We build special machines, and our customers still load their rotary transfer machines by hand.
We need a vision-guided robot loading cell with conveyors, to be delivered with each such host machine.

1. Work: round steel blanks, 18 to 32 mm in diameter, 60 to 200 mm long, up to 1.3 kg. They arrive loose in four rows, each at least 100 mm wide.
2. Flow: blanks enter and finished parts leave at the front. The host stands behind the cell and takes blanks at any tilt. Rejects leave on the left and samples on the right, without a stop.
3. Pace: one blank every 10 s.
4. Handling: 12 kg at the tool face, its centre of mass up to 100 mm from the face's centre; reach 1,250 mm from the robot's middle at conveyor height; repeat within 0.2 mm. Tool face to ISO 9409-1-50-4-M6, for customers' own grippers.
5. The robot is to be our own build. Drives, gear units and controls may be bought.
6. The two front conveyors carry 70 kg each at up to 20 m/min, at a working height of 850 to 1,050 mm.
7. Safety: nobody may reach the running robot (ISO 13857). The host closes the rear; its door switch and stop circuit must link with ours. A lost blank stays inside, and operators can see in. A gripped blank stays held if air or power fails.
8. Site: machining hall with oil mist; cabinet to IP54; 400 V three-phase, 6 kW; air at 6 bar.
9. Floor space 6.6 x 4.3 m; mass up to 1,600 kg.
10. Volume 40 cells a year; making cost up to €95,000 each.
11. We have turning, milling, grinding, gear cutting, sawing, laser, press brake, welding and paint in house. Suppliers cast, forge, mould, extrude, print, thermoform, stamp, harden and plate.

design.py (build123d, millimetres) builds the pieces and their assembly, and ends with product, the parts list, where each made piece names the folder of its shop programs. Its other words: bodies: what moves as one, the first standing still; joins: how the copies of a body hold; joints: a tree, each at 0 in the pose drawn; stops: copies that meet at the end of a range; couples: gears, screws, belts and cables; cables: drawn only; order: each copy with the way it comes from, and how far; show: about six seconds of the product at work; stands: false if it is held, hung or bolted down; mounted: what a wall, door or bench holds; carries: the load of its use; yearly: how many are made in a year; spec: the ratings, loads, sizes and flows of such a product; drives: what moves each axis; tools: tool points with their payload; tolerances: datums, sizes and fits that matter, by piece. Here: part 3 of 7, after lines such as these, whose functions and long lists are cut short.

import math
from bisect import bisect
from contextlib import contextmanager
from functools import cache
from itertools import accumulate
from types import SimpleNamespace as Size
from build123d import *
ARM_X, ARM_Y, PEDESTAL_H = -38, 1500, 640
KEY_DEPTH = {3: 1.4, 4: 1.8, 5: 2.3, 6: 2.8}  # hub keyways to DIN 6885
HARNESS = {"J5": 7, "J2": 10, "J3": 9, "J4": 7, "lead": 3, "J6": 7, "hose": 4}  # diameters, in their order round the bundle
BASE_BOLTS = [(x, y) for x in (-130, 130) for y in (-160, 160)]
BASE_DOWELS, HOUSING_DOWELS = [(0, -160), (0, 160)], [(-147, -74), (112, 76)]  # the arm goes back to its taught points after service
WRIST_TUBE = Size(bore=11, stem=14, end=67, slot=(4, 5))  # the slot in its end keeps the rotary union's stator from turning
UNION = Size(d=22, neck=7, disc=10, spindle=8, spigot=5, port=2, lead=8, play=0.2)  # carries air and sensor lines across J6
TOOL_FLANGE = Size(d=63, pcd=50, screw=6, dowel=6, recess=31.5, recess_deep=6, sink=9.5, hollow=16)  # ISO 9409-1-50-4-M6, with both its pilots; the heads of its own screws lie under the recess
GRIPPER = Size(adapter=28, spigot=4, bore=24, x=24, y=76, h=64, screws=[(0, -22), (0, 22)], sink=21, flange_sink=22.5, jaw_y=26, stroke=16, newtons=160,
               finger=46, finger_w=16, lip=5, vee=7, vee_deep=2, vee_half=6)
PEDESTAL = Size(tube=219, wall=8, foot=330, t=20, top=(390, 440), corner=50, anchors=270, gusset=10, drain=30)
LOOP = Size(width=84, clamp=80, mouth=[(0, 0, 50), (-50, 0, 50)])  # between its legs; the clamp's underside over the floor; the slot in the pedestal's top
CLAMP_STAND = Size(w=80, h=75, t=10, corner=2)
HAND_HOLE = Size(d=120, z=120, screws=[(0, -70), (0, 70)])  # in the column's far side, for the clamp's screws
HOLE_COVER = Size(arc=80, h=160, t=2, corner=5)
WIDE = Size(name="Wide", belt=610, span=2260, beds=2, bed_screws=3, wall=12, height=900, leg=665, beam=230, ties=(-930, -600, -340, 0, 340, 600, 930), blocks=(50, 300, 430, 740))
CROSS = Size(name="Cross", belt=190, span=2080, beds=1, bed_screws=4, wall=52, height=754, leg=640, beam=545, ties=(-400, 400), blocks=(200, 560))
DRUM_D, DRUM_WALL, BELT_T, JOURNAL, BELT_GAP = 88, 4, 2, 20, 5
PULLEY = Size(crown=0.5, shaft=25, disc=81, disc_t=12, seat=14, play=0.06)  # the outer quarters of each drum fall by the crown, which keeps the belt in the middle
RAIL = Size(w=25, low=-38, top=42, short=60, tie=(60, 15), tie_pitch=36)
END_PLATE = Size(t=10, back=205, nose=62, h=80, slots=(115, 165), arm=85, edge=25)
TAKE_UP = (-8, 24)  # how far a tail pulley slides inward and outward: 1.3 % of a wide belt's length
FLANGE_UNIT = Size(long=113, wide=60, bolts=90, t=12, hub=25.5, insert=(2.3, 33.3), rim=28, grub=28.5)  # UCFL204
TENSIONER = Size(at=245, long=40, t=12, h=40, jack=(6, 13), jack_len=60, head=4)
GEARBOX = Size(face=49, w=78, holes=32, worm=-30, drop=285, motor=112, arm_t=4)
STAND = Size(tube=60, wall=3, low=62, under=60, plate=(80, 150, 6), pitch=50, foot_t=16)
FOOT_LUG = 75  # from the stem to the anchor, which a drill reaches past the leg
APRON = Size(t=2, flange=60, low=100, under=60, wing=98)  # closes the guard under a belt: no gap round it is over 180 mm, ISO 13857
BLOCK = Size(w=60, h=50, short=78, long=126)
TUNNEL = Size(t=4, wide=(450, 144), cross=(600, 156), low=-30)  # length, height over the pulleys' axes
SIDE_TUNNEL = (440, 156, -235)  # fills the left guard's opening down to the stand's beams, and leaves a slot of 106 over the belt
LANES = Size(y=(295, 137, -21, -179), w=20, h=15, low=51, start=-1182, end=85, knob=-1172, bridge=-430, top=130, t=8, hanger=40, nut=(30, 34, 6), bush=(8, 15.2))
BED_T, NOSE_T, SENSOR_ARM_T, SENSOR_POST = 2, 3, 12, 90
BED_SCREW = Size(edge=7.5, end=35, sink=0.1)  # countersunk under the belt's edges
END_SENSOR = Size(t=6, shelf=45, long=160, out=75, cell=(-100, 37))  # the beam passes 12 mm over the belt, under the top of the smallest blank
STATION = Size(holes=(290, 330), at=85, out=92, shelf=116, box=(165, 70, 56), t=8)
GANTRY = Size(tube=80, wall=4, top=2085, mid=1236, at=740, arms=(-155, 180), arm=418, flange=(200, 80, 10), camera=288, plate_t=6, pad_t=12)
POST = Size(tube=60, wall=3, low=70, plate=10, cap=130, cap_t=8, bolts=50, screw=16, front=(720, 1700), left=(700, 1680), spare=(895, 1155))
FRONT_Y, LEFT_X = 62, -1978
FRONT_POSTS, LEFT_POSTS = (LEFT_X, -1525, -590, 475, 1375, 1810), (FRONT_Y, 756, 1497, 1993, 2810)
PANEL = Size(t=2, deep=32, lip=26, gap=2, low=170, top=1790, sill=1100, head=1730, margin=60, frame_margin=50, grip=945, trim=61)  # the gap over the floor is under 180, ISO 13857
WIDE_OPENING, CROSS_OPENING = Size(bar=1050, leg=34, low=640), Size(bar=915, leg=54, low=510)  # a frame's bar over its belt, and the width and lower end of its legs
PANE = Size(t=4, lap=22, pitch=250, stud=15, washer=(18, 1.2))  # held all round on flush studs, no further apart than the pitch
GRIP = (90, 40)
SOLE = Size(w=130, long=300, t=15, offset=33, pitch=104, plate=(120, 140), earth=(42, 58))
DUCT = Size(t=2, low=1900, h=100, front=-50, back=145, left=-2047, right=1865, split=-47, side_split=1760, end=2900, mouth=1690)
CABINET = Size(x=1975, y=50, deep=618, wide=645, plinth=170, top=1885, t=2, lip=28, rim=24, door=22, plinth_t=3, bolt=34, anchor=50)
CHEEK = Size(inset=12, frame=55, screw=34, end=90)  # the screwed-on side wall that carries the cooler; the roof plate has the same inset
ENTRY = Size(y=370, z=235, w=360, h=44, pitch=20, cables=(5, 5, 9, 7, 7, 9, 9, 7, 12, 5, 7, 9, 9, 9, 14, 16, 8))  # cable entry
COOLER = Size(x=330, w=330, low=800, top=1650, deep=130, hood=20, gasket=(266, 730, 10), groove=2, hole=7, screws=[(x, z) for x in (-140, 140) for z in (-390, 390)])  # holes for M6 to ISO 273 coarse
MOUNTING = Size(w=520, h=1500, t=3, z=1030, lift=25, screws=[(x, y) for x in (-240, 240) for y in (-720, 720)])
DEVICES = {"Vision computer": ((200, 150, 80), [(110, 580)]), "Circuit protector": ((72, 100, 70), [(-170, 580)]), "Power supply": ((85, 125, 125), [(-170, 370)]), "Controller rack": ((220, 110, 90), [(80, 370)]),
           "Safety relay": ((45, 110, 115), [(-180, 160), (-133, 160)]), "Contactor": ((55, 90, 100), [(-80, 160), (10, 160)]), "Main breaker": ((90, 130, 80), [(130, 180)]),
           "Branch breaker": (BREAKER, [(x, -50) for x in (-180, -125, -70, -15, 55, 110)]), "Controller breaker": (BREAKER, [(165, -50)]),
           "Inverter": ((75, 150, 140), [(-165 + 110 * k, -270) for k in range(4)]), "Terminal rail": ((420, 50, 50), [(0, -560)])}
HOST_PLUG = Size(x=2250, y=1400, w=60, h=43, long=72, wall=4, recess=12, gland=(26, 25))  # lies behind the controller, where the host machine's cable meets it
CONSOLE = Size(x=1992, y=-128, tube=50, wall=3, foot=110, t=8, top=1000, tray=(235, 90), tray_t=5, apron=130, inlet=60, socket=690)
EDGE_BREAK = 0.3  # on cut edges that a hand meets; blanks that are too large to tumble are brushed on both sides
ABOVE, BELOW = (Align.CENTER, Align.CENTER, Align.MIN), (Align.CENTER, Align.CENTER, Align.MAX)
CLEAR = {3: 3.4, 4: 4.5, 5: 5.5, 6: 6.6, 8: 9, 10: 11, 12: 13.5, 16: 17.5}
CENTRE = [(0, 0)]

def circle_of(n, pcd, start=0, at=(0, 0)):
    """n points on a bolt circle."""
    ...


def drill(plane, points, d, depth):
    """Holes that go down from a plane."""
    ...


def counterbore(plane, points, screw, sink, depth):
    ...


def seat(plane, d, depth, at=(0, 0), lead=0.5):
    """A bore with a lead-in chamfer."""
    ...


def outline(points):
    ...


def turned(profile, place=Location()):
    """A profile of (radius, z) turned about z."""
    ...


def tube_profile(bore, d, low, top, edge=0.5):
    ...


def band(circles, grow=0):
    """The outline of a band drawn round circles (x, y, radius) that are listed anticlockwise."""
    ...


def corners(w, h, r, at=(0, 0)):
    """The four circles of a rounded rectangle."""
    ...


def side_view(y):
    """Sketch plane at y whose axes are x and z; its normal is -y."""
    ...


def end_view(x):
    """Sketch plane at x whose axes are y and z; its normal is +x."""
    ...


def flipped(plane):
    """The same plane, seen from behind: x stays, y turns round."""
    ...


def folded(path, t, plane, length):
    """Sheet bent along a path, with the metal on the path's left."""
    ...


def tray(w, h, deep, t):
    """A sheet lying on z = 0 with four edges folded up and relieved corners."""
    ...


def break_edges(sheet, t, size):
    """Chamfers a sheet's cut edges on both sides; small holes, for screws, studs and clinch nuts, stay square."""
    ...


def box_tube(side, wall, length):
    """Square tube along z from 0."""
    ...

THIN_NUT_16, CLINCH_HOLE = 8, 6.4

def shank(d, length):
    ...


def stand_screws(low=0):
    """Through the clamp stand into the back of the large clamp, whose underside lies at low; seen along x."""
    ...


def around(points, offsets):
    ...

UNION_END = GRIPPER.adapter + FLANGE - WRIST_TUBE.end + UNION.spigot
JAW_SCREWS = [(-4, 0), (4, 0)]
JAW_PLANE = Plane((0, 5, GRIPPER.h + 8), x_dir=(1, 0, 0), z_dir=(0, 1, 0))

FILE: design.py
def make_gripper_adapter():
    f, g, spigot = TOOL_FLANGE, GRIPPER, TOOL_FLANGE.recess / 2 - 0.02
    with BuildPart() as part:
        add(turned([(g.bore / 2, -g.spigot), (spigot - 0.5, -g.spigot), (spigot, 0.5 - g.spigot), (spigot, 0), *tube_profile(g.bore, f.d, 0, g.adapter)[1:]]))
        counterbore(Plane.XY.offset(g.adapter), circle_of(4, f.pcd, 45), f.screw, g.flange_sink, g.adapter)
        drill(Plane.XY.offset(g.adapter), circle_of(1, f.pcd), f.dowel, g.adapter)
        counterbore(flipped(Plane.XY), g.screws, 4, g.sink, g.adapter)
    return part.part


def make_union_rotor():
    """Screws into the gripper's air port, and carries the slip rings; z runs from the gripper toward the wrist."""
    u, end = UNION, GRIPPER.adapter - 4
    with BuildPart() as part:
        add(turned(shank(5, 4) + [(4.5, 0), (4.5, u.neck), (u.d / 2, u.neck), (u.d / 2, u.disc), (u.spindle / 2, u.disc), (u.spindle / 2, end), (0, end)]))
        Hole(1)
    return part.part

def make_union_stator():
    """Its spigot and two lugs sit in the slotted end of the wrist's cable tube; hose and lead enter side by side."""
    u, t, end, shoulder = UNION, WRIST_TUBE, GRIPPER.adapter, UNION_END - UNION.spigot
    bore, spigot = u.spindle / 2 + 0.05, (t.bore - u.play) / 2
    with BuildPart() as part:
        add(turned([(bore, u.disc + 0.1), (u.d / 2, u.disc + 0.1), (u.d / 2, end), (t.stem / 2, end), (t.stem / 2, shoulder), (spigot, shoulder), (spigot, UNION_END - 0.5), (spigot - 0.5, UNION_END),
                    (0, UNION_END), (0, end - 3.9), (bore, end - 3.9)]))
        with Locations((0, 0, shoulder)):
            Box(t.slot[0] - u.play, t.stem - 1, t.slot[1] - 1, align=ABOVE)
        drill(Plane.XY.offset(UNION_END), [(u.port, 0)], HARNESS["hose"], 10)
        drill(Plane.XY.offset(UNION_END - 8), CENTRE, 2, UNION_END)
    return part.part


def make_gripper_body():
    g = GRIPPER
    with BuildPart() as part:
        extrude(band(corners(g.x, g.y, 3)), g.h)
        for way in (-1, 1):  # guideways of the jaws
            with Locations((0, way * (g.jaw_y - g.stroke / 2), g.h - 12)):
                Box(20.1, 16 + g.stroke, 7.1, align=ABOVE, mode=Mode.SUBTRACT)
                Box(16.2, 16 + g.stroke, 12, align=ABOVE, mode=Mode.SUBTRACT)
        drill(flipped(Plane.XY), g.screws, 4, 10)
        drill(flipped(Plane.XY), CENTRE, 5, 6)  # air port
    return part.part


def make_gripper_jaw():
    with BuildPart() as part:
        with Locations((0, 0, GRIPPER.h - 11.95)):
            Box(20, 16, 7, align=ABOVE)
            Box(16, 10, 26, align=ABOVE)
        drill(JAW_PLANE, JAW_SCREWS, 3, 10)
    return part.part


def make_finger():
    g, h, tip = GRIPPER, GRIPPER.h, GRIPPER.h + GRIPPER.finger
    lip, vee = -g.lip, tip - g.vee
    root = (lip + g.vee_deep, vee)
    with BuildPart() as part:
        with BuildSketch(Plane.YZ):
            Polygon((5, h + 2), (11, h + 2), (11, h + 22), (lip + 6, tip), (lip, tip), (lip, vee + g.vee_half), root, (lip, vee - g.vee_half), (lip, h + 27), (5, h + 17), align=None)
            fillet(vertices().sort_by_distance((*root, 0))[0], 6)
            fillet(vertices().sort_by_distance((5, h + 17, 0))[0], 6)
        extrude(amount=g.finger_w / 2, both=True)
        drill(JAW_PLANE.offset(6), JAW_SCREWS, CLEAR[3], 6)
    return part.part


# ================================================================ pedestal
def make_pedestal_foot(edge=EDGE_BREAK):
    p = PEDESTAL
    with BuildPart() as part:
        Cylinder(p.foot / 2, p.t, align=ABOVE)
        Hole(p.drain / 2)
        drill(Plane.XY.offset(p.t), circle_of(8, p.anchors, 22.5), 20, p.t)  # M16 anchors
        break_edges(part, p.t, edge)
    return part.part


def hand_hole_plane():
    """On the column's skin, from its lower end."""
    return end_view(PEDESTAL.tube / 2).shift_origin((PEDESTAL.tube / 2, 0, HAND_HOLE.z - PEDESTAL.t))


def make_pedestal_column():
    with BuildPart() as part:
        Cylinder(PEDESTAL.tube / 2, PEDESTAL_H - 2 * PEDESTAL.t, align=ABOVE)
        Hole(PEDESTAL.tube / 2 - PEDESTAL.wall)
        drill(hand_hole_plane(), CENTRE, HAND_HOLE.d, PEDESTAL.tube / 2)
        drill(hand_hole_plane(), HAND_HOLE.screws, 5, PEDESTAL.tube / 2)
    return part.part


def make_hand_hole_cover():
    """Rolled to the column, about whose axis it is drawn."""
    c, r = HOLE_COVER, PEDESTAL.tube / 2
    with BuildPart() as part:
        with BuildSketch(Plane.XZ.rotated((0, 0, -c.arc / 2))):
            with Locations((r + c.t / 2, 0)):
                Rectangle(c.t, c.h)
        revolve(axis=Axis.Z, revolution_arc=c.arc)
        fillet(part.edges().sort_by(SortBy.LENGTH)[:4], c.corner)
        drill(end_view(r + c.t), HAND_HOLE.screws, CLEAR[5], 2 * c.t)
    return part.part


def make_clamp_stand():
    """Welded upright on the pedestal's foot, before the column."""
    s = CLAMP_STAND
    with BuildPart() as part:
        with BuildSketch():
            RectangleRounded(s.w, s.h, s.corner, align=(Align.CENTER, Align.MIN))
        extrude(amount=s.t)
        drill(Plane.XY.offset(s.t), stand_screws(LOOP.clamp - PEDESTAL.t), CLEAR[4], s.t)
    return part.part


def make_pedestal_top(edge=EDGE_BREAK):
    p = PEDESTAL
    with BuildPart() as part:
        with BuildSketch():
            Rectangle(*p.top)
            chamfer(vertices(), p.corner)
        extrude(amount=p.t)
        extrude(band(LOOP.mouth), p.t, mode=Mode.SUBTRACT)
        drill(Plane.XY.offset(p.t), BASE_BOLTS, 16, p.t)
        drill(Plane.XY.offset(p.t), BASE_DOWELS, 8, p.t)
        break_edges(part, p.t, edge)
    return part.part


def make_pedestal_gusset():
    with BuildPart() as part:
        extrude(outline([(0, 0), (100, 0), (100, 15), (15, 180), (0, 180)][::-1]), PEDESTAL.gusset, dir=(0, 0, 1))
    return part.part


# ================================================================ conveyors
# Pieces on a conveyor's side have x along it, y up and z outward from the rail's face.
RAIL_SECTION = [(RAIL.low, 0), (RAIL.low, -RAIL.w), (RAIL.top, -RAIL.w), (RAIL.top, 0),
                *((centre + u, w) for centre in (25, -23) for u, w in ((4, 0), (4, -3), (7.5, -3), (7.5, -8), (-7.5, -8), (-7.5, -3), (-4, -3), (-4, 0)))]
RAIL_VOIDS = [[(low, -22), (top, -22), (top, -11), (low, -11)] for low, top in ((11, RAIL.top - 3), (RAIL.low + 3, -11))]
TIE_SECTION = [(-RAIL.tie[0] / 2, -RAIL.tie[1] / 2), (RAIL.tie[0] / 2, -RAIL.tie[1] / 2), (RAIL.tie[0] / 2, RAIL.top), (-RAIL.tie[0] / 2, RAIL.top)]
TIE_VOID = [(way * x, y) for way in (1, -1) for x, y in [(12, -4), (12, 6), (26.5, 6), (26.5, RAIL.top - 3.5)][::way]]
SHAFT_THREAD, DRUM_GAP = 22, 3
TAIL_JOURNAL, DRIVE_JOURNAL = DRUM_GAP + END_PLATE.t + 35, DRUM_GAP + GEARBOX.face + GEARBOX.w
KEY = Size(w=6, long=50, deep=3.5, at=DRUM_GAP + GEARBOX.face + GEARBOX.w / 2)  # DIN 6885 A
GEARBOX_SCREWS = [(0, -GEARBOX.holes), (0, GEARBOX.holes)]
STATION_SCREWS = [(-60, 0), (60, 0)]
SENSOR_SCREWS = [(180, 288), (200, 288)]


def half(c):
    return c.belt / 2 + BELT_GAP


def along(*xs):
    return [(x, 0) for x in xs]


def tie_screws(c):
    return along(*(x + way * RAIL.tie_pitch / 2 for x in c.ties for way in (-1, 1)))


def bed_length(c):
    return (c.span - 2 * RAIL.short) / c.beds


def bed_middles(c):
    return [(k - (c.beds - 1) / 2) * bed_length(c) for k in range(c.beds)]


def bed_screws(c):
    reach = bed_length(c) / 2 - BED_SCREW.end
    return [(reach * (2 * k / (c.bed_screws - 1) - 1), way * (half(c) - BED_SCREW.edge)) for way in (-1, 1) for k in range(c.bed_screws)]


def rail(c):
    end, length = c.span / 2, c.span - 2 * RAIL.short
    tapped_at = [*(end - x for x in (*END_PLATE.slots, TENSIONER.at - 10, TENSIONER.at + 10, *STATION.holes)), c.leg - STAND.pitch / 2, c.leg + STAND.pitch / 2, *c.blocks]
    with BuildPart() as part:
        extrude(end_view(0) * (outline(RAIL_SECTION) - [outline(v) for v in RAIL_VOIDS]), length / 2, both=True)
        drill(Plane.XY, along(*(way * x for x in tapped_at for way in (-1, 1))), 8, RAIL.w)
        for spot in tie_screws(c):  # countersinks for ISO 10642 M6
            seat(Plane.XY, CLEAR[6], RAIL.w, spot, lead=3.42 + BED_SCREW.sink)
        for x in (middle + x for middle in bed_middles(c) for x, y in bed_screws(c) if y > 0):  # sunk a little, so that a head can't land here
            seat(flipped(side_view(RAIL.top)), 3, 7.5, (x, BED_SCREW.edge), lead=0.3)
    return part.part


def tie(c):
    """Joins the rails and carries the bed."""
    reach = half(c) - RAIL.w
    with BuildPart() as part:
        extrude(outline(TIE_SECTION) - outline(TIE_VOID), reach, both=True)
        for end in (Plane.XY.offset(reach), flipped(Plane.XY.offset(-reach))):
            drill(end, along(-RAIL.tie_pitch / 2, RAIL.tie_pitch / 2), 6, 20)
    return part.part


def bed(c, edge):
    """Slider bed; its upturned edges keep the work on the belt."""
    length = bed_length(c)
    with BuildPart() as part:
        add(folded([(-half(c), c.wall), (-half(c), 0), (half(c), 0), (half(c), c.wall)], BED_T, end_view(-length / 2), length))
        for spot in bed_screws(c):  # countersinks for ISO 10642 M3
            seat(Plane.XY.offset(BED_T), CLEAR[3], BED_T, spot, lead=1.66 + BED_SCREW.sink)
        break_edges(part, BED_T, edge)
    return part.part


def drum_end(c):
    return half(c) - DRUM_GAP


def drum_profile(c):
    end, r, bore, seat_ = drum_end(c), DRUM_D / 2, DRUM_D / 2 - DRUM_WALL, PULLEY.disc / 2
    side = [(r, end / 2), (r - PULLEY.crown, end), (seat_ + 0.5, end), (seat_, end - 0.5), (seat_, end - PULLEY.seat), (bore, end - PULLEY.seat)]
    return side + [(x, -z) for x, z in side[::-1]]


def drum(c):
    with BuildPart() as part:
        add(turned(drum_profile(c)))
    return part.part


def pulley_shaft(c, driven):
    """Runs right through its drum; a driven one has a long journal with a keyway to DIN 6885 and a thread for the end washer."""
    shoulder, r = half(c) + END_PLATE.t + FLANGE_UNIT.insert[0], JOURNAL / 2 - 0.01
    journal = lambda end: [(PULLEY.shaft / 2, shoulder - 0.5), (PULLEY.shaft / 2 - 0.5, shoulder), (r, shoulder), (r, end - 1), (r - 1, end), (0, end)]
    top = drum_end(c) + (DRIVE_JOURNAL if driven else TAIL_JOURNAL)
    with BuildPart() as part:
        add(turned([(x, -z) for x, z in journal(drum_end(c) + TAIL_JOURNAL)[::-1]] + journal(top)))
        if driven:
            extrude(Plane.YZ.offset(JOURNAL / 2 - KEY.deep) * Pos(0, drum_end(c) + KEY.at) * keyway_outline(), KEY.w, mode=Mode.SUBTRACT)
            drill(Plane.XY.offset(top), CENTRE, 8, SHAFT_THREAD)
    return part.part


def keyway_outline():
    reach = (KEY.long - KEY.w) / 2
    return band([(0, -reach, KEY.w / 2), (0, reach, KEY.w / 2)])


def apron(c, edge):
    """Stands between the beams of a stand, which its flanges are welded to; z = 0 is the floor."""
    a, reach = APRON, half(c) + STAND.plate[2]
    with BuildPart() as part:
        add(folded([(a.flange / 2, reach), (-a.flange / 2, reach), (-a.flange / 2, -reach), (a.flange / 2, -reach)], a.t, Plane.XY.offset(a.low), c.height - a.under - a.low))
        break_edges(part, a.t, edge)
    return part.part


def belt(c):
    with BuildPart() as part:
        with BuildSketch(Plane.XZ):
            SlotCenterToCenter(c.span, DRUM_D + 2 * BELT_T)
            SlotCenterToCenter(c.span, DRUM_D, mode=Mode.SUBTRACT)
        extrude(amount=c.belt / 2, both=True)
    return part.part


def tube_piece(size, length):
    with BuildPart() as part:
        box_tube(size.tube, size.wall, length)
    return part.part


def leg_out():
    return STAND.plate[2] + STAND.tube / 2


def leg_length(c):
    return c.height - STAND.under - STAND.low


def beam_length(c):
    return 2 * c.leg - STAND.tube


def rung_length(c):
    return 2 * (half(c) + leg_out()) - STAND.tube


def make_wide_rail():
    return rail(WIDE)


def make_wide_tie():
    return tie(WIDE)


def make_wide_bed(edge=EDGE_BREAK):
    return bed(WIDE, edge)


def make_wide_drum():
    return drum(WIDE)


def make_wide_leg():
    return tube_piece(STAND, leg_length(WIDE))


def make_wide_beam():
    return tube_piece(STAND, beam_length(WIDE))


def make_wide_rung():
    return tube_piece(STAND, rung_length(WIDE))


def make_cross_rail():
    return rail(CROSS)


def make_cross_tie():
    return tie(CROSS)


def make_cross_bed(edge=EDGE_BREAK):
    return bed(CROSS, edge)


def make_cross_drum():
    return drum(CROSS)


def make_cross_leg():
    return tube_piece(STAND, leg_length(CROSS))


def make_cross_beam():
    return tube_piece(STAND, beam_length(CROSS))


def make_cross_rung():
    return tube_piece(STAND, rung_length(CROSS))


def make_wide_apron(edge=EDGE_BREAK):
    return apron(WIDE, edge)


def make_cross_apron(edge=EDGE_BREAK):
    return apron(CROSS, edge)


def make_apron_wing(edge=EDGE_BREAK):
    """Closes the guard between a cross belt's apron and the post beside it, under the stand's beam."""
    a, high = APRON, CROSS.beam - STAND.tube / 2 - APRON.low
    with BuildPart() as part:
        add(folded([(0, a.wing), (0, 0), (a.flange, 0)], a.t, Plane.XY.offset(-high / 2), high))
        break_edges(part, a.t, edge)
    return part.part


def make_wide_drive_shaft():
    return pulley_shaft(WIDE, True)


def make_wide_tail_shaft():
    return pulley_shaft(WIDE, False)


def make_cross_drive_shaft():
    return pulley_shaft(CROSS, True)


def make_cross_tail_shaft():
    return pulley_shaft(CROSS, False)


def make_drum_disc():
    with BuildPart() as part:
        add(turned(tube_profile(PULLEY.shaft + PULLEY.play, PULLEY.disc - PULLEY.play, 0, PULLEY.disc_t)))
    return part.part


def make_key():
    with BuildPart() as part:
        with BuildSketch(Plane.YZ):
            SlotOverall(KEY.long, KEY.w, rotation=90)
        extrude(amount=KEY.w)
    return part.part


def make_end_plate():
    """The origin is on the pulley's axis; the slots give the belt's take-up."""
    e, top = END_PLATE, Plane.XY.offset(END_PLATE.t)
    with BuildPart() as part:
        with BuildSketch():
            with Locations(((e.nose - e.back) / 2, 0)):
                RectangleRounded(e.nose + e.back, e.h, 4)
            Circle(15, mode=Mode.SUBTRACT)
            with Locations(*along(*(-x - sum(TAKE_UP) / 2 for x in e.slots))):
                SlotCenterToCenter(TAKE_UP[1] - TAKE_UP[0], CLEAR[8], mode=Mode.SUBTRACT)
        extrude(amount=e.t)
        drill(top, along(-FLANGE_UNIT.bolts / 2, FLANGE_UNIT.bolts / 2), 10, e.t)
        drill(top, along(-e.arm), 8, e.t)
        drill(end_view(e.nose), [(-e.edge, e.t / 2), (e.edge, e.t / 2)], 4, 13)
    return part.part


def make_tensioner():
    t = TENSIONER
    with BuildPart() as part:
        Box(t.long, t.h, t.t, align=ABOVE)
        drill(Plane.XY.offset(t.t), along(-10, 10), CLEAR[8], t.t)
        drill(end_view(t.long / 2), [t.jack[::-1]], 6, 16)
        drill(flipped(end_view(-t.long / 2)), [(t.jack[1], -t.jack[0])], CLEAR[6], t.long - 16)
    return part.part


def make_bearing_housing():
    u = FLANGE_UNIT
    with BuildPart() as part:
        ear = (u.long - u.bolts) / 2
        extrude(band([(u.bolts / 2, 0, ear), (0, 1, u.wide / 2 - 1), (-u.bolts / 2, 0, ear), (0, -1, u.wide / 2 - 1)]), u.t)
        add(turned(tube_profile(0, u.wide - 4, 2, u.hub, 2)))
        Hole(u.rim / 2 + 0.2)
        drill(Plane.XY.offset(u.t), along(-u.bolts / 2, u.bolts / 2), 12, u.t)
    return part.part


def make_bearing_insert():
    u = FLANGE_UNIT
    with BuildPart() as part:
        add(turned(tube_profile(JOURNAL, u.rim, *u.insert)))
        drill(flipped(side_view(u.rim / 2)), [(0, -u.grub)], 6, u.rim / 2)
    return part.part


def make_gearmotor():
    """Worm box on the pulley's journal, the motor hanging below; z = 0 is the face toward the conveyor."""
    g, r = GEARBOX, GEARBOX.motor / 2
    down = Plane((g.worm, 0, g.w / 2), x_dir=(1, 0, 0), z_dir=(0, -1, 0))
    with BuildPart() as part:
        extrude(Plane.XY.offset(6) * band(corners(104, 96, 12, (-8, 0))), g.w - 12)
        Cylinder(40, g.w, align=ABOVE)
        add(turned([(0, -54), (22, -54), (24, -46), (24, 62), (45, 66), (45, 86), (r - 8, 96), (r - 8, 250), (r, 252), (r, g.drop - 16), (r - 14, g.drop), (0, g.drop)], down.location))
        with Locations(down), Locations((0, 0, 175)), PolarLocations(r - 5, 16):  # cooling fins
            Box(10, 3, 140)
        with Locations(down), Locations((-r - 12, 0, 150)):  # terminal box
            Box(50, 76, 76)
        Hole(15.2)
        drill(flipped(Plane.XY), circle_of(4, 2 * g.holes), 6, 12)
    return part.part


def make_gearmotor_shaft():
    start = END_PLATE.t + FLANGE_UNIT.insert[1] - GEARBOX.face
    with BuildPart() as part:
        add(turned(tube_profile(JOURNAL, 30, start, GEARBOX.w + 1)))
        Box(JOURNAL / 2 + KEY_DEPTH[KEY.w], KEY.w, 200, align=(Align.MIN, Align.CENTER, Align.CENTER), mode=Mode.SUBTRACT)
    return part.part


def make_torque_arm():
    with BuildPart() as part:
        with BuildSketch():
            add(band([(0, 0, 42), (-END_PLATE.arm, 0, 16)]))
            Circle(20, mode=Mode.SUBTRACT)
            with Locations((-END_PLATE.arm, 0)):
                SlotCenterToCenter(6, CLEAR[8], mode=Mode.SUBTRACT)
        extrude(amount=GEARBOX.arm_t)
        drill(Plane.XY.offset(GEARBOX.arm_t), GEARBOX_SCREWS, CLEAR[6], GEARBOX.arm_t)
    return part.part


def nose_screws(*heights):
    return [(way * (half(WIDE) + END_PLATE.t / 2), z) for z in heights for way in (-1, 1)]


def make_nose_guard(edge=EDGE_BREAK):
    """Closes the nip under the outfeed's drive pulley; the origin is on the end plates' noses."""
    reach, lip = half(WIDE) + 14, half(WIDE) - 2
    with BuildPart() as part:
        add(folded([(-50, -54), (NOSE_T, -54), (NOSE_T, -4 - 3 * NOSE_T)], NOSE_T, side_view(reach), 2 * reach))
        add(folded([(NOSE_T, -30), (NOSE_T, -4), (-12, -4)], NOSE_T, side_view(lip), 2 * lip))  # ends 4 mm from the belt, EN 619
        drill(end_view(NOSE_T), nose_screws(-END_PLATE.edge), CLEAR[4], NOSE_T)
        break_edges(part, NOSE_T, edge)
    return part.part


def make_lane_rest(edge=EDGE_BREAK):
    """Covers the infeed's tail pulley to within 4 mm of the belt, and carries the front ends of the lane guides."""
    reach, knob = half(WIDE) + 14, -LANES.knob - WIDE.span / 2 - END_PLATE.nose
    with BuildPart() as part:
        add(folded([(-END_PLATE.nose, -53), (NOSE_T, -53), (NOSE_T, LANES.low), (-END_PLATE.nose + 4, LANES.low)], NOSE_T, side_view(reach), 2 * reach))
        drill(end_view(NOSE_T), nose_screws(-END_PLATE.edge, END_PLATE.edge), CLEAR[4], NOSE_T)
        with BuildSketch(Plane.XY.offset(LANES.low)):
            with Locations((knob, 0)):
                SlotCenterToCenter(2 * LANES.y[0] + 10, CLEAR[6], rotation=90)
        extrude(amount=-NOSE_T, mode=Mode.SUBTRACT)
        break_edges(part, NOSE_T, edge)
    return part.part


LANE_SLOT = (LANES.bridge + TAKE_UP[0], LANES.bridge + TAKE_UP[1], LANES.bush[0] + 0.4)


def make_lane_guide():
    """Its slot slides on the hanger's bush, so that the guide follows the tail pulley's take-up."""
    start, end, w = LANE_SLOT
    with BuildPart() as part:
        with Locations((LANES.start, 0)):
            Box(LANES.end - LANES.start, LANES.w, LANES.h, align=(Align.MIN, Align.CENTER, Align.MIN))
        drill(Plane.XY.offset(LANES.h), along(LANES.knob), CLEAR[6], LANES.h)
        extrude(band([(start, 0, w / 2), (end, 0, w / 2)]), LANES.h, mode=Mode.SUBTRACT)
    return part.part


def make_lane_nut():
    """Slides under the lane rest, whose front wall keeps it from turning."""
    w, h, t = LANES.nut
    with BuildPart() as part:
        extrude(band(corners(w, h, 2)), t)
        Hole(3)
    return part.part


HANGER_H = LANES.top - LANES.t - LANES.low - LANES.bush[1]


def make_lane_hanger():
    with BuildPart() as part:
        Box(LANES.hanger, LANES.w, HANGER_H, align=ABOVE)
        drill(Plane.XY.offset(HANGER_H), CENTRE, 8, 22)
        drill(flipped(Plane.XY), CENTRE, 6, 20)
    return part.part


def arch(reach, length, screws, t, top, low=TUNNEL.low):
    """An upturned U that stands over a conveyor on spacer blocks."""
    out = reach + t
    add(folded([(out, low), (out, top), (-out, top), (-out, low)], t, end_view(-length / 2), length))
    drill(side_view(-out), along(*screws), CLEAR[8], 2 * out)


def make_lane_bridge(edge=EDGE_BREAK):
    with BuildPart() as part:
        arch(half(WIDE) + BLOCK.short, 50, [0], LANES.t, LANES.top)
        with BuildSketch(Plane.XY.offset(LANES.top)):
            SlotCenterToCenter(2 * half(WIDE), CLEAR[8], rotation=90)
        extrude(amount=-LANES.t, mode=Mode.SUBTRACT)
        break_edges(part, LANES.t, edge)
    return part.part


def tunnel(c, block, size):
    pitch = c.blocks[1] + (c.blocks[0] if c is WIDE else -c.blocks[0])
    with BuildPart() as part:
        arch(half(c) + block, size[0], [-pitch / 2, pitch / 2], TUNNEL.t, *size[1:])
    return part.part


def spacer_block(length):
    with BuildPart() as part:
        Box(BLOCK.w, BLOCK.h, length, align=ABOVE)
        Hole(CLEAR[8] / 2)
    return part.part


def make_wide_tunnel():
    return tunnel(WIDE, BLOCK.short, TUNNEL.wide)


def make_cross_tunnel():
    return tunnel(CROSS, BLOCK.long, TUNNEL.cross)


def make_side_tunnel():
    return tunnel(CROSS, BLOCK.short, SIDE_TUNNEL)


def make_short_block():
    return spacer_block(BLOCK.short)


def make_long_block():
    return spacer_block(BLOCK.long)


def make_clamping_lever():
    with BuildPart() as part:
        add(turned([(0, -20), (4, -20), (4, 0), (7, 0), (7, 8), (9.5, 9), (9.5, 28), (7, 31), (0, 31)]))
        extrude(side_view(0) * outline([(4, 17), (62, 33), (64, 42), (56, 43), (4, 29)]), 5, both=True)
    return part.part


def make_thumb_screw():
    with BuildPart() as part:
        add(turned(shank(6, 25) + [(6, 0), (6, 5), (12, 6), (12, 12), (10, 14), (0, 14)]))
    return part.part


def make_stand_plate():
    w, h, t = STAND.plate
    with BuildPart() as part:
        extrude(band(corners(w, h, 6, (0, 20 - h / 2))), t)
        drill(Plane.XY.offset(t), along(-STAND.pitch / 2, STAND.pitch / 2), CLEAR[8], t)
    return part.part


def foot_plate(tube):
    with BuildPart() as part:
        extrude(band(corners(tube, tube, 6)), -STAND.foot_t)
        Hole(8)
    return part.part


def make_stand_foot_plate():
    return foot_plate(STAND.tube)


def make_gantry_foot_plate():
    return foot_plate(GANTRY.tube)


def make_levelling_foot():
    with BuildPart() as part:
        add(turned([(0, 0), (40, 0), (40, 5), (22, 18), (11, 21), (11, 26), (8, 26), (8, 115), (0, 115)]))
        with BuildSketch(Plane.XY.offset(26)):
            RegularPolygon(12, 6, major_radius=False)
        extrude(amount=9)
        extrude(band([(0, 0, 20), (FOOT_LUG, 0, 14)]), 4)
        drill(Plane.XY.offset(4), along(FOOT_LUG), CLEAR[10], 4)  # M10 anchor
    return part.part


def make_tube_plug(size):
    inside = size.tube - 2 * size.wall
    with BuildPart() as part:
        extrude(band(corners(size.tube, size.tube, 2 * size.wall)), 4)
        extrude(band(corners(inside, inside, size.wall)), -14)
        extrude(band(corners(inside - 5, inside - 5, size.wall)), -14, mode=Mode.SUBTRACT)
    return part.part


def make_station_bracket(edge=EDGE_BREAK):
    """The origin lies between its two screws."""
    s, middle = STATION, sum(STATION.holes) / 2
    box_x, reach = middle - s.at, s.out + s.box[1] / 2
    with BuildPart() as part:
        add(folded([(-20, 0), (s.shelf + s.t, 0), (s.shelf + s.t, reach)], s.t, end_view(-40), 80))
        with Locations((40, s.shelf, s.out)):
            Box(box_x + s.box[0] / 2 - 40, s.t, s.box[1], align=(Align.MIN, Align.MIN, Align.CENTER))
        drill(Plane.XY.offset(s.t), along(*(middle - x for x in s.holes)), CLEAR[8], s.t)
        drill(side_view(s.shelf), around([(box_x, s.out)], STATION_SCREWS), CLEAR[4], s.t)
        break_edges(part, s.t, edge)
    return part.part


def make_button_box():
    with BuildPart() as part:
        extrude(band(corners(*STATION.box[:2], 8)), STATION.box[2])
        fillet(part.faces().sort_by(Axis.Z)[-1].edges(), 3)
        drill(flipped(Plane.XY), STATION_SCREWS, 4, 10)
    return part.part


def make_button(d, high):
    with BuildPart() as part:
        add(turned([(0, 0), (d / 2, 0), (d / 2, high - 1), (d / 2 - 1, high), (0, high)]))
    return part.part


def make_stop_button():
    with BuildPart() as part:
        add(turned([(0, 0), (13, 0), (13, 14), (20, 18), (20, 26), (14, 31), (0, 33)]))
    return part.part


def make_sensor_arm(edge=EDGE_BREAK):
    """Holds a photocell over the inner end of the left cross belt; the origin is on that pulley's axis."""
    at, t = TENSIONER.at, SENSOR_ARM_T
    with BuildPart() as part:
        with BuildSketch():
            Polygon((at + 25, -20), (at + 25, 80), (40, 80), (40, 240), (75, 275), (210, 275), (210, 302), (0, 302), (0, 46), (at - 25, 46), (at - 25, -20), align=None)
            fillet(vertices(), 5)
        extrude(amount=t)
        drill(Plane.XY.offset(t), along(at - 10, at + 10), CLEAR[8], t)
        drill(Plane.XY.offset(t), SENSOR_SCREWS, 4, t)
        break_edges(part, t, edge)
    return part.part


def make_sensor_post():
    with BuildPart() as part:
        with BuildSketch():
            RegularPolygon(4, 6, major_radius=False)
        extrude(amount=SENSOR_POST)
        Cylinder(2, 8, align=BELOW)
        drill(Plane.XY.offset(SENSOR_POST), CENTRE, 4, 10)
    return part.part


def make_sensor_bracket():
    """Holds the photocell that stops the outfeed; the origin lies between its two screws, and the belt's end toward -x."""
    s = END_SENSOR
    with BuildPart() as part:
        add(folded([(-16, 0), (s.shelf + s.t, 0), (s.shelf + s.t, s.out)], s.t, end_view(-25), 50))
        with Locations((-25, s.shelf, 3 * s.t)):
            Box(s.long - 50, s.t, s.out - 3 * s.t, align=(Align.MAX, Align.MIN, Align.MIN))
        drill(Plane.XY.offset(s.t), along(-10, 10), CLEAR[8], s.t)
        drill(side_view(s.shelf), around([s.cell], along(-10, 10)), 4, s.t)
    return part.part


def make_photocell():
    with BuildPart() as part:
        extrude(band(corners(34, 30, 3)), 14)
        drill(Plane.XY.offset(14), along(-10, 10), CLEAR[4], 14)
    return part.part

STATION_NAME = "control station 24 V: start button, two selectors, emergency stop with 2 NC"


# ================================================================ gantry
GANTRY_HALF = half(WIDE) + BLOCK.long + GANTRY.tube / 2
GANTRY_LEG = GANTRY.top - GANTRY.tube - STAND.low
GANTRY_BEAM = 2 * GANTRY_HALF + GANTRY.tube
FLANGE_SCREWS = [(x, y) for x in (-75, 75) for y in (-18, 18)]
CAMERA_PLATE_SCREWS, CAMERA_SCREWS, LIGHT_SCREWS = [(0, -95), (0, 95)], [(-38, 0), (38, 0)], [(0, -85), (0, 85)]
LIGHT_X = 72


def make_gantry_leg():
    with BuildPart() as part:
        box_tube(GANTRY.tube, GANTRY.wall, GANTRY_LEG)
        drill(end_view(GANTRY.tube / 2), [(0, WIDE.height - STAND.low)], CLEAR[8], GANTRY.wall)
        drill(flipped(end_view(-GANTRY.tube / 2)), [(0, STAND.low - WIDE.height)], 16, GANTRY.wall)  # way for that screw and its key
    return part.part


def make_gantry_beam():
    """Lies along z; +y is up and +x the rear."""
    g, arms = GANTRY, [GANTRY_BEAM / 2 + x for x in GANTRY.arms]
    with BuildPart() as part:
        box_tube(g.tube, g.wall, GANTRY_BEAM)
        drill(flipped(side_view(g.tube / 2)), [(0, -z) for z in arms], 50, g.wall)
    return part.part


def tapped_pad(w, h, screws):
    """Welded to a tube whose wall is too thin for a thread."""
    with BuildPart() as part:
        extrude(band(corners(w, h, 5)), GANTRY.pad_t)
        drill(Plane.XY.offset(GANTRY.pad_t), screws, 8, GANTRY.pad_t)
    return part.part


def make_arm_pad():
    return tapped_pad(GANTRY.flange[0], 56, FLANGE_SCREWS)


def make_camera_pad():
    return tapped_pad(40, 220, CAMERA_PLATE_SCREWS)


def make_camera_arm():
    return tube_piece(GANTRY, GANTRY.arm)


def make_arm_flange():
    w, h, t = GANTRY.flange
    with BuildPart() as part:
        extrude(band(corners(w, h, 5)), t)
        drill(Plane.XY.offset(t), FLANGE_SCREWS, 10, t)  # with room to aim the camera
    return part.part


def make_camera_plate(edge=EDGE_BREAK):
    top = Plane.XY.offset(t := GANTRY.plate_t)
    with BuildPart() as part:
        with BuildSketch():
            Rectangle(250, 250)
            chamfer(vertices(), 48)
        extrude(amount=t)
        drill(top, CAMERA_PLATE_SCREWS, CLEAR[8], t)
        drill(top, CAMERA_SCREWS + around([(LIGHT_X, 0)], LIGHT_SCREWS), 5, t)
        drill(top, [(104, 45), (-85, 60)], 24, t)
        break_edges(part, t, edge)
    return part.part


def make_camera():
    """Looks along +z."""
    with BuildPart() as part:
        extrude(band(corners(92, 56, 6)), 6)
        extrude(band(corners(56, 56, 6)), 80)
        add(turned([(0, 80), (20, 80), (20, 118), (24, 120), (24, 140), (21, 140), (19, 132), (0, 132)]))
        drill(Plane.XY.offset(6), CAMERA_SCREWS, CLEAR[5], 6)
    return part.part


def make_light_driver():
    with BuildPart() as part:
        extrude(band(corners(30, 186, 8)), 6)
        extrude(band(corners(34, 150, 8)), 30)
        drill(Plane.XY.offset(6), LIGHT_SCREWS, CLEAR[5], 6)
    return part.part


def make_gantry_rail():
    return tube_piece(GANTRY, GANTRY_BEAM - 2 * GANTRY.tube)


# ================================================================ guard
POST_LOW, POST_TOP = POST.low + POST.plate, DUCT.low - POST.cap_t
SOLE_SCREWS = [(0, -SOLE.pitch / 2), (0, SOLE.pitch / 2)]
LIP_SCREW = POST.screw - PANEL.gap / 2
FRONT_BAYS, LEFT_BAYS = (list(zip(posts, posts[1:])) for posts in (FRONT_POSTS, LEFT_POSTS))
BAYS = {"Front panel A": (FRONT_BAYS[0], None), "Infeed frame": (FRONT_BAYS[1], WIDE_OPENING), "Front panel B": (FRONT_BAYS[2], None), "Outfeed frame": (FRONT_BAYS[3], WIDE_OPENING),
        "Front panel C": (FRONT_BAYS[4], None), "Side panel A": (LEFT_BAYS[0], None), "Side panel B": (LEFT_BAYS[1], None), "Side frame": (LEFT_BAYS[2], CROSS_OPENING),
        "Side panel C": (LEFT_BAYS[3], None)}  # the posts that it spans, and its opening if a belt passes under it


def make_post():
    side = POST.tube
    with BuildPart() as part:
        box_tube(side, POST.wall, POST_TOP - POST_LOW)
        for view, heights, up in ((flipped(side_view(side / 2)), POST.front, -1), (end_view(side / 2), POST.left, 1)):
            spots = [(way * POST.screw, up * (z - POST_LOW)) for way in (-1, 1) for z in heights]
            drill(view, spots, CLEAR[5], side)
            drill(view, spots, 11, POST.wall)  # the screw passes this wall and clamps only the other
        drill(side_view(-side / 2), [(way * POST.screw, z - POST_LOW) for way in (-1, 1) for z in POST.spare], CLEAR[5], POST.wall)  # for a user's switches and brackets
    return part.part


def make_post_cap():
    with BuildPart() as part:
        extrude(band(corners(POST.cap, POST.cap, 6)), POST.cap_t)
        Hole(22.5)
        drill(Plane.XY.offset(POST.cap_t), around(CENTRE, [(x * POST.bolts, y * POST.bolts) for x in (-1, 1) for y in (-1, 1)]), 8, POST.cap_t)
    return part.part


def make_post_base():
    with BuildPart() as part:
        extrude(band(corners(*SOLE.plate, 6)), POST.plate)
        drill(Plane.XY.offset(POST.plate), SOLE_SCREWS, CLEAR[12], POST.plate)
        drill(Plane.XY.offset(POST.plate), [SOLE.earth], 6, POST.plate)  # for an earth wire
    return part.part


def make_sole_plate(edge=EDGE_BREAK):
    top = Plane.XY.offset(SOLE.t)
    with BuildPart() as part:
        extrude(band(corners(SOLE.w, SOLE.long, 5, (0, SOLE.offset))), SOLE.t)
        drill(top, SOLE_SCREWS, 12, SOLE.t)
        drill(top, [(-35, 110), (35, 110)], 14, SOLE.t)  # M12 anchors
        break_edges(part, SOLE.t, edge)
    return part.part


def bay(name):
    """A panel's width, the width of its window, and the heights of its screws."""
    (start, end), open_below = BAYS[name]
    w = end - start - PANEL.gap
    return w, w - 2 * (PANEL.frame_margin if open_below else PANEL.margin), POST.left if name.startswith("Side") else POST.front


def pane_screws(name):
    def spaced(low, top):
        count = math.ceil((top - low) / PANE.pitch)
        return [low + (top - low) * k / count for k in range(count + 1)]

    reach = (bay(name)[1] + PANE.lap) / 2
    xs, zs = spaced(-reach, reach), spaced(PANEL.sill - PANE.lap / 2, PANEL.head + PANE.lap / 2)
    return [(x, z) for x in xs for z in zs if x in (xs[0], xs[-1]) or z in (zs[0], zs[-1])]


def lip_screws(name):
    w, _, heights = bay(name)
    return [(way * (w / 2 - LIP_SCREW), z) for way in (-1, 1) for z in heights]


def grips(name):
    w = bay(name)[0]
    return [] if BAYS[name][1] else [(x, PANEL.grip) for x in ((-345, 345) if w > 1000 else (0,))]

def panel(name, edge):
    """A tray with return lips: y is the height above the floor, z the depth into the cell."""
    p, t, (w, window, _), opening = PANEL, PANEL.t, bay(name), BAYS[name][1]
    low = opening.low if opening else p.low + 3 * t
    with BuildPart() as part:
        add(folded([(p.lip - w / 2, p.deep), (-w / 2, p.deep), (-w / 2, 0), (w / 2, 0), (w / 2, p.deep), (w / 2 - p.lip, p.deep)], t, side_view(p.top - 3 * t), p.top - 3 * t - low))
        ends = [(opening.bar, 0)] if opening else [(p.low, p.deep - 2 * t), (p.low, 0)]
        add(folded([*ends, (p.top, 0), (p.top, p.deep - 2 * t)], t, end_view(3 * t - w / 2), w - 6 * t))
        with BuildSketch():
            with Locations((0, (p.sill + p.head) / 2)):
                RectangleRounded(window, p.head - p.sill, 3)
            if opening:
                with Locations((0, opening.bar - 250)):
                    RectangleRounded(w - 2 * opening.leg, 500, 3)
            for point in grips(name):
                with Locations(point):
                    RectangleRounded(*GRIP, 3)
        extrude(amount=t, mode=Mode.SUBTRACT)
        drill(Plane.XY.offset(t), pane_screws(name), 5, t)
        drill(Plane.XY.offset(p.deep), lip_screws(name), CLINCH_HOLE, t)
        break_edges(part, t, edge)
    return part.part


def pane(name):
    with BuildPart() as part:
        extrude(band(corners(bay(name)[1] + 2 * PANE.lap, PANEL.head - PANEL.sill + 2 * PANE.lap, 4, (0, (PANEL.sill + PANEL.head) / 2))), PANE.t)
        drill(Plane.XY.offset(PANE.t), pane_screws(name), 7, PANE.t)
    return part.part


def make_front_panel_a(edge=EDGE_BREAK):
    return panel("Front panel A", edge)


def make_front_panel_a_pane():
    return pane("Front panel A")


def make_infeed_frame(edge=EDGE_BREAK):
    return panel("Infeed frame", edge)


def make_infeed_frame_pane():
    return pane("Infeed frame")


def make_front_panel_b(edge=EDGE_BREAK):
    return panel("Front panel B", edge)


def make_front_panel_b_pane():
    return pane("Front panel B")


def make_outfeed_frame(edge=EDGE_BREAK):
    return panel("Outfeed frame", edge)


def make_outfeed_frame_pane():
    return pane("Outfeed frame")


def make_front_panel_c(edge=EDGE_BREAK):
    return panel("Front panel C", edge)


def make_front_panel_c_pane():
    return pane("Front panel C")


def make_side_panel_a(edge=EDGE_BREAK):
    return panel("Side panel A", edge)


def make_side_panel_a_pane():
    return pane("Side panel A")


def make_side_panel_b(edge=EDGE_BREAK):
    return panel("Side panel B", edge)


def make_side_panel_b_pane():
    return pane("Side panel B")


def make_side_frame(edge=EDGE_BREAK):
    return panel("Side frame", edge)


def make_side_frame_pane():
    return pane("Side frame")


def make_side_panel_c(edge=EDGE_BREAK):
    return panel("Side panel C", edge)


def make_side_panel_c_pane():
    return pane("Side panel C")


def make_end_trim(edge=EDGE_BREAK):
    """Closes the guard's front beside its end posts, either way up."""
    p = PANEL
    with BuildPart() as part:
        add(folded([(p.lip, p.deep), (0, p.deep), (0, 0), (p.trim, 0), (p.trim, p.trim - 2)], p.t, side_view(p.top), p.top - p.low))
        drill(Plane.XY.offset(p.deep), [(LIP_SCREW, y) for z in POST.front for y in (z, p.low + p.top - z)], CLINCH_HOLE, p.t)
        break_edges(part, p.t, edge)
    return part.part


def make_grip():
    w, h = GRIP
    with BuildPart() as part:
        extrude(band(corners(w + 12, h + 12, 5)), -2)
        extrude(band(corners(w - 0.4, h - 0.4, 3)), 18)
        for way in (-1, 1):  # snap barbs
            extrude(end_view(0) * outline([(way * (h / 2 - 0.5), PANEL.t), (way * (h / 2 + 0.5), PANEL.t), (way * (h / 2 - 0.5), 8)]), 12, both=True)
        extrude(Plane.XY.offset(-2) * band(corners(w - 3.4, h - 3.4, 2)), 18, mode=Mode.SUBTRACT)
    return part.part


def duct_screws(x, y, front):
    return [(x + way * POST.bolts, y + POST.bolts) if front and x != FRONT_POSTS[-1] else (x - POST.bolts, y + way * POST.bolts) for way in (-1, 1)]


def front_duct(start, end, back_start, back_end, posts, edge):
    """Open cable duct on the front posts; its outer end is closed, and its rear wall stops short there."""
    d, t = DUCT, DUCT.t
    left = start == d.left
    first, last = (start + 3 * t, end) if left else (start, end - 3 * t)
    with BuildPart() as part:
        add(folded([(d.front, d.h), (d.front, 0), (d.back - 3 * t, 0)], t, end_view(first), last - first))
        add(folded([(d.front + 20, 0), (d.back, 0), (d.back, d.h)], t, end_view(back_start), back_end - back_start))
        wall = [(start, d.h), (start, 0), (back_start - t, 0)] if left else [(back_end + t, 0), (end, 0), (end, d.h)]
        add(folded(wall, t, side_view(d.back), d.back - d.front - 3 * t))
        drill(Plane.XY.offset(t), [point for x in posts for point in duct_screws(x, FRONT_Y, True)], CLEAR[8], t)
        extrude(band(corners(96, 56, 3, (posts[2 if left else 0], FRONT_Y + 8))), t, mode=Mode.SUBTRACT)
        break_edges(part, t, edge)
    return part.part


def side_duct(start, end, posts, edge, knock_outs=()):
    d, right = DUCT, DUCT.left + DUCT.back - DUCT.front
    with BuildPart() as part:
        add(folded([(d.left, d.h), (d.left, 0), (right, 0), (right, d.h)], d.t, side_view(end), end - start))
        drill(Plane.XY.offset(d.t), [point for y in posts for point in duct_screws(LEFT_X, y, False)], CLEAR[8], d.t)
        drill(Plane.XY.offset(d.t), [(LEFT_X, y) for y in posts], 45, d.t)
        for y in knock_outs:  # a tongue that is bent down where a cable leaves
            tongue = corners(50, 110, 5, (right - 40, y))
            extrude(band(tongue) - band(tongue, -3) - band(corners(16, 120, 1, (right - 62, y))), d.t, mode=Mode.SUBTRACT)
        break_edges(part, d.t, edge)
    return part.part


def make_front_duct_left(edge=EDGE_BREAK):
    return front_duct(DUCT.left, DUCT.split - 1, DUCT.left + DUCT.back - DUCT.front, DUCT.split - 1, FRONT_POSTS[:3], edge)


def make_front_duct_right(edge=EDGE_BREAK):
    return front_duct(DUCT.split, DUCT.right, DUCT.split, DUCT.mouth, FRONT_POSTS[3:], edge)


def make_side_duct_front(edge=EDGE_BREAK):
    return side_duct(DUCT.back + 1, DUCT.side_split - 1, LEFT_POSTS[1:3], edge)


def make_side_duct_rear(edge=EDGE_BREAK):
    return side_duct(DUCT.side_split, DUCT.end, LEFT_POSTS[3:], edge, LEFT_POSTS[3:4])


# ================================================================ cabinet; its origin is on the floor under the front left corner, the door looks along +x
CABINET_H = CABINET.top - CABINET.plinth
CABINET_BOLTS = [(x * (CABINET.deep / 2 - CABINET.bolt), y * (CABINET.wide / 2 - CABINET.bolt)) for x in (-1, 1) for y in (-1, 1)]
CABINET_ANCHORS = [(0, y * (CABINET.wide / 2 - CABINET.anchor)) for y in (-1, 1)]  # M12 anchor rods pass the plinth and the floor sheet
COOLER_AT, COOLER_H = (COOLER.x, (COOLER.low + COOLER.top) / 2), COOLER.top - COOLER.low
DOOR_GAP, HINGES, HINGE_REACH, HINGE_PIN, DOOR_SWING = 2, (CABINET.plinth + 200, CABINET.top - 200), 12, 7, 178.7
HINGE_SCREWS = [(x, y) for x in (-HINGE_REACH, HINGE_REACH) for y in (-18, 18)]
LOCKS, ISOLATOR = [(CABINET.wide / 2 - 52, way * 500) for way in (-1, 1)], (470, 1500)
WALL_EARTHS, DOOR_EARTH = [(330, 470), (520, 700)], (100 - CABINET.wide / 2, 700 - (CABINET.plinth + CABINET.top) / 2)
LUG = Size(t=1, barrel=26.5, axis=2.8, washer=(11, 0.7))
SOCKET_SCREWS = [(0, -19), (0, 19)]
CHEEK_MIDDLE = (CABINET.deep / 2, (CABINET.plinth + CABINET.top) / 2)
CHEEK_SCREWS = around([CHEEK_MIDDLE], [(x * (CABINET.deep / 2 - CHEEK.screw), z * (CABINET_H / 2 - CHEEK.end)) for x in (-1, 1) for z in (-1, 0, 1)])


def keyed_holes(plane, points):
    """IEC 60947-5-1 holes with their keyway."""
    drill(plane, points, 22.3, CABINET.t)
    with Locations(plane), Locations(*around(points, [(0, 11)])):
        Box(3.2, 4, CABINET.t, align=BELOW, mode=Mode.SUBTRACT)


def make_cabinet_shell(edge=EDGE_BREAK):
    c = CABINET
    with BuildPart() as part:
        add(folded([(c.lip, c.wide), (0, c.wide), (0, 0), (c.deep, 0), (c.deep, c.lip)], c.t, Plane.XY.offset(c.plinth), CABINET_H))
        extrude(side_view(0) * band(corners(c.deep - 2 * CHEEK.frame, CABINET_H - 2 * CHEEK.frame, 8, CHEEK_MIDDLE)), -c.t, mode=Mode.SUBTRACT)
        drill(side_view(0), CHEEK_SCREWS, CLINCH_HOLE, c.t)
        extrude(end_view(0) * band(corners(ENTRY.w, ENTRY.h, 8, (ENTRY.y, ENTRY.z))), c.t, mode=Mode.SUBTRACT)
        drill(end_view(c.t), around([(c.wide / 2, MOUNTING.z)], MOUNTING.screws), CLEAR[6], c.t)
        break_edges(part, c.t, edge)
    return part.part


def make_cabinet_cheek(edge=EDGE_BREAK):
    c, face = CABINET, side_view(-CABINET.t)
    with BuildPart() as part:
        extrude(side_view(0) * band(corners(c.deep - 2 * CHEEK.inset, CABINET_H - 2 * CHEEK.inset, 4, CHEEK_MIDDLE)), c.t)
        drill(face, CHEEK_SCREWS, CLEAR[5], c.t)
        drill(face, around([COOLER_AT], COOLER.screws), COOLER.hole, c.t)
        for z in (-230, 230):  # the cooler's air inlet and outlet
            extrude(face * band(corners(240, 220, 8, (COOLER_AT[0], COOLER_AT[1] + z))), -c.t, mode=Mode.SUBTRACT)
        break_edges(part, c.t, edge)
    return part.part


def make_cabinet_roof(edge=EDGE_BREAK):
    """Held by the four eye bolts."""
    c = CABINET
    with BuildPart() as part:
        extrude(band(corners(c.deep - 2 * CHEEK.inset, c.wide - 2 * CHEEK.inset, 4)), c.t)
        drill(Plane.XY.offset(c.t), CABINET_BOLTS, CLEAR[12], c.t)
        break_edges(part, c.t, edge)
    return part.part


def make_cabinet_side(edge=EDGE_BREAK):
    """The far wall, which carries the hinges, the main switch and the earth studs."""
    c = CABINET
    with BuildPart() as part:
        add(folded([(c.deep, c.wide - c.lip), (c.deep, c.wide), (c.lip, c.wide)], c.t, Plane.XY.offset(c.plinth), CABINET_H))
        drill(side_view(c.wide - c.t), [(c.deep + DOOR_GAP / 2 + x, z + y) for z in HINGES for x, y in HINGE_SCREWS if x < 0], CLEAR[5], c.t)
        drill(side_view(c.wide - c.t), WALL_EARTHS, CLEAR[6], c.t)
        keyed_holes(side_view(c.wide - c.t), [ISOLATOR])
        break_edges(part, c.t, edge)
    return part.part


def make_cabinet_end():
    c = CABINET
    with BuildPart() as part:
        tray(c.deep - 2 * c.t, c.wide - 2 * c.t, c.rim, c.t)
        drill(Plane.XY.offset(c.t), CABINET_BOLTS + CABINET_ANCHORS, CLEAR[12], c.t)
    return part.part


def make_plinth(edge=EDGE_BREAK):
    c = CABINET
    with BuildPart() as part:
        tray(c.deep, c.wide, c.plinth, c.plinth_t)
        drill(Plane.XY.offset(c.plinth_t), CABINET_BOLTS + CABINET_ANCHORS, CLEAR[12], c.plinth_t)
        break_edges(part, c.plinth_t, edge)
    return part.part


def make_door(edge=EDGE_BREAK):
    """x runs from the hinges to the lock, z into the cabinet."""
    c, middle = CABINET, (CABINET.plinth + CABINET.top) / 2
    with BuildPart() as part:
        tray(c.wide, CABINET_H, c.door, c.t)
        keyed_holes(Plane.XY.offset(c.t), LOCKS)
        drill(Plane.XY.offset(c.t), [DOOR_EARTH], CLEAR[6], c.t)
        drill(end_view(c.t - c.wide / 2), [(z - middle + y, c.door + DOOR_GAP / 2 - x) for z in HINGES for x, y in HINGE_SCREWS if x > 0], CLEAR[5], c.t)
        break_edges(part, c.t, edge)
    return part.part


def make_mounting_plate():
    m = MOUNTING
    with BuildPart() as part:
        extrude(band(corners(m.w, m.h, 6)), m.t)
        drill(Plane.XY.offset(m.t), m.screws, CLEAR[6], m.t)
        drill(Plane.XY.offset(m.t), [point for size, spots in DEVICES.values() for point in around(spots, device_screws(size))], CLINCH_HOLE, m.t)
    return part.part


def device_screws(size):
    return [(0, way * (size[1] / 2 + 8)) for way in (-1, 1)]


def make_device(name):
    w, h, deep = size = DEVICES[name][0]
    with BuildPart() as part:
        Box(w, h + 30, 3, align=ABOVE)
        Box(w, h, deep, align=ABOVE)
        with Locations((0, -h / 2, deep), (0, h / 2, deep)):  # steps for the terminals
            Box(w, h / 3, deep / 2, mode=Mode.SUBTRACT)
        if name == "Terminal rail":  # cover over the terminals that stay live with the main switch off
            with Locations((w / 2 - 35, 0)):
                Box(70, h, deep + 4, align=ABOVE)
        drill(Plane.XY.offset(3), device_screws(size), CLEAR[5], 3)
    return part.part


def entry_y(k):
    return ENTRY.pitch * (k - len(ENTRY.cables) // 2)


def make_entry_grommet():
    """Each cable pierces its own membrane, which seals and holds it."""
    with BuildPart() as part:
        extrude(band(corners(ENTRY.w + 20, ENTRY.h + 20, 12)), -3)
        extrude(band(corners(ENTRY.w, ENTRY.h, 8)), CABINET.t)
        extrude(Plane.XY.offset(CABINET.t) * band(corners(ENTRY.w, ENTRY.h, 8), 0.8), 4, taper=20)
        for k, d in enumerate(ENTRY.cables):
            drill(Plane.XY.offset(6), [(entry_y(k), 0)], d, 9)
    return part.part


def make_door_gasket():
    """Drawn as squeezed: from 32 mm to 22 on the walls' lips, and to 24 on the rims of roof and floor."""
    c, high = CABINET, CABINET.door + DOOR_GAP - CABINET.t
    with BuildPart() as part:
        with Locations((0, 0, c.t)):
            Box(c.wide - 20, CABINET_H - 20, high, align=ABOVE)
            Box(c.wide - 2 * c.lip, CABINET_H - 20, high + c.t, align=ABOVE)
        Box(c.wide - 48, CABINET_H - 48, 100, mode=Mode.SUBTRACT)
    return part.part


def make_earth_lug():
    """The wire leaves along +x."""
    with BuildPart() as part:
        extrude(band([(0, 0, 6), (13, 0, 2.8)]), LUG.t)
        add(turned([(0, 13), (3.35, 13), (3.35, LUG.barrel), (0, LUG.barrel)], Pos(0, 0, LUG.axis) * Rot(0, 90, 0)))
        Hole(3.2)
    return part.part


def make_mains_plug():
    """Lies along z; the cable enters at z = 0."""
    with BuildPart() as part:
        add(turned([(0, 0), (16, 0), (22, 30), (34, 50), (34, 110), (31.5, 112), (31.5, 158), (28, 158), (28, 116), (0, 116)]))
        with Locations((0, 0, 116)), PolarLocations(15, 5):
            Cylinder(3, 38, align=ABOVE)
    return part.part


def make_host_plug():
    """Lies along z; the cable enters its gland at z = 0."""
    p, (gland, neck) = HOST_PLUG, HOST_PLUG.gland
    with BuildPart() as part:
        Cylinder(gland / 2, neck, align=ABOVE)
        extrude(Plane.XY.offset(neck) * band(corners(p.w, p.h, 6)), p.long)
        extrude(Plane.XY.offset(neck + p.long) * band(corners(p.w, p.h, 6), -p.wall), -p.recess, mode=Mode.SUBTRACT)
    return part.part


def make_pendant_socket():
    with BuildPart() as part:
        extrude(band(corners(30, 48, 5)), 3)
        add(turned([(0, -10), (12.3, -10), (12.3, 6), (0, 6)]))
        drill(Plane.XY.offset(6), CENTRE, 20, 10)
        drill(Plane.XY.offset(3), SOCKET_SCREWS, CLEAR[3], 3)
    return part.part


def make_inlet_grommet():
    wall = CONSOLE.wall
    with BuildPart() as part:
        add(turned([(3, -wall - 3), (12, -wall - 3), (13.3, -wall), (12.5, -wall), (12.5, 0), (15, 0), (15, 2), (3, 2)]))
    return part.part
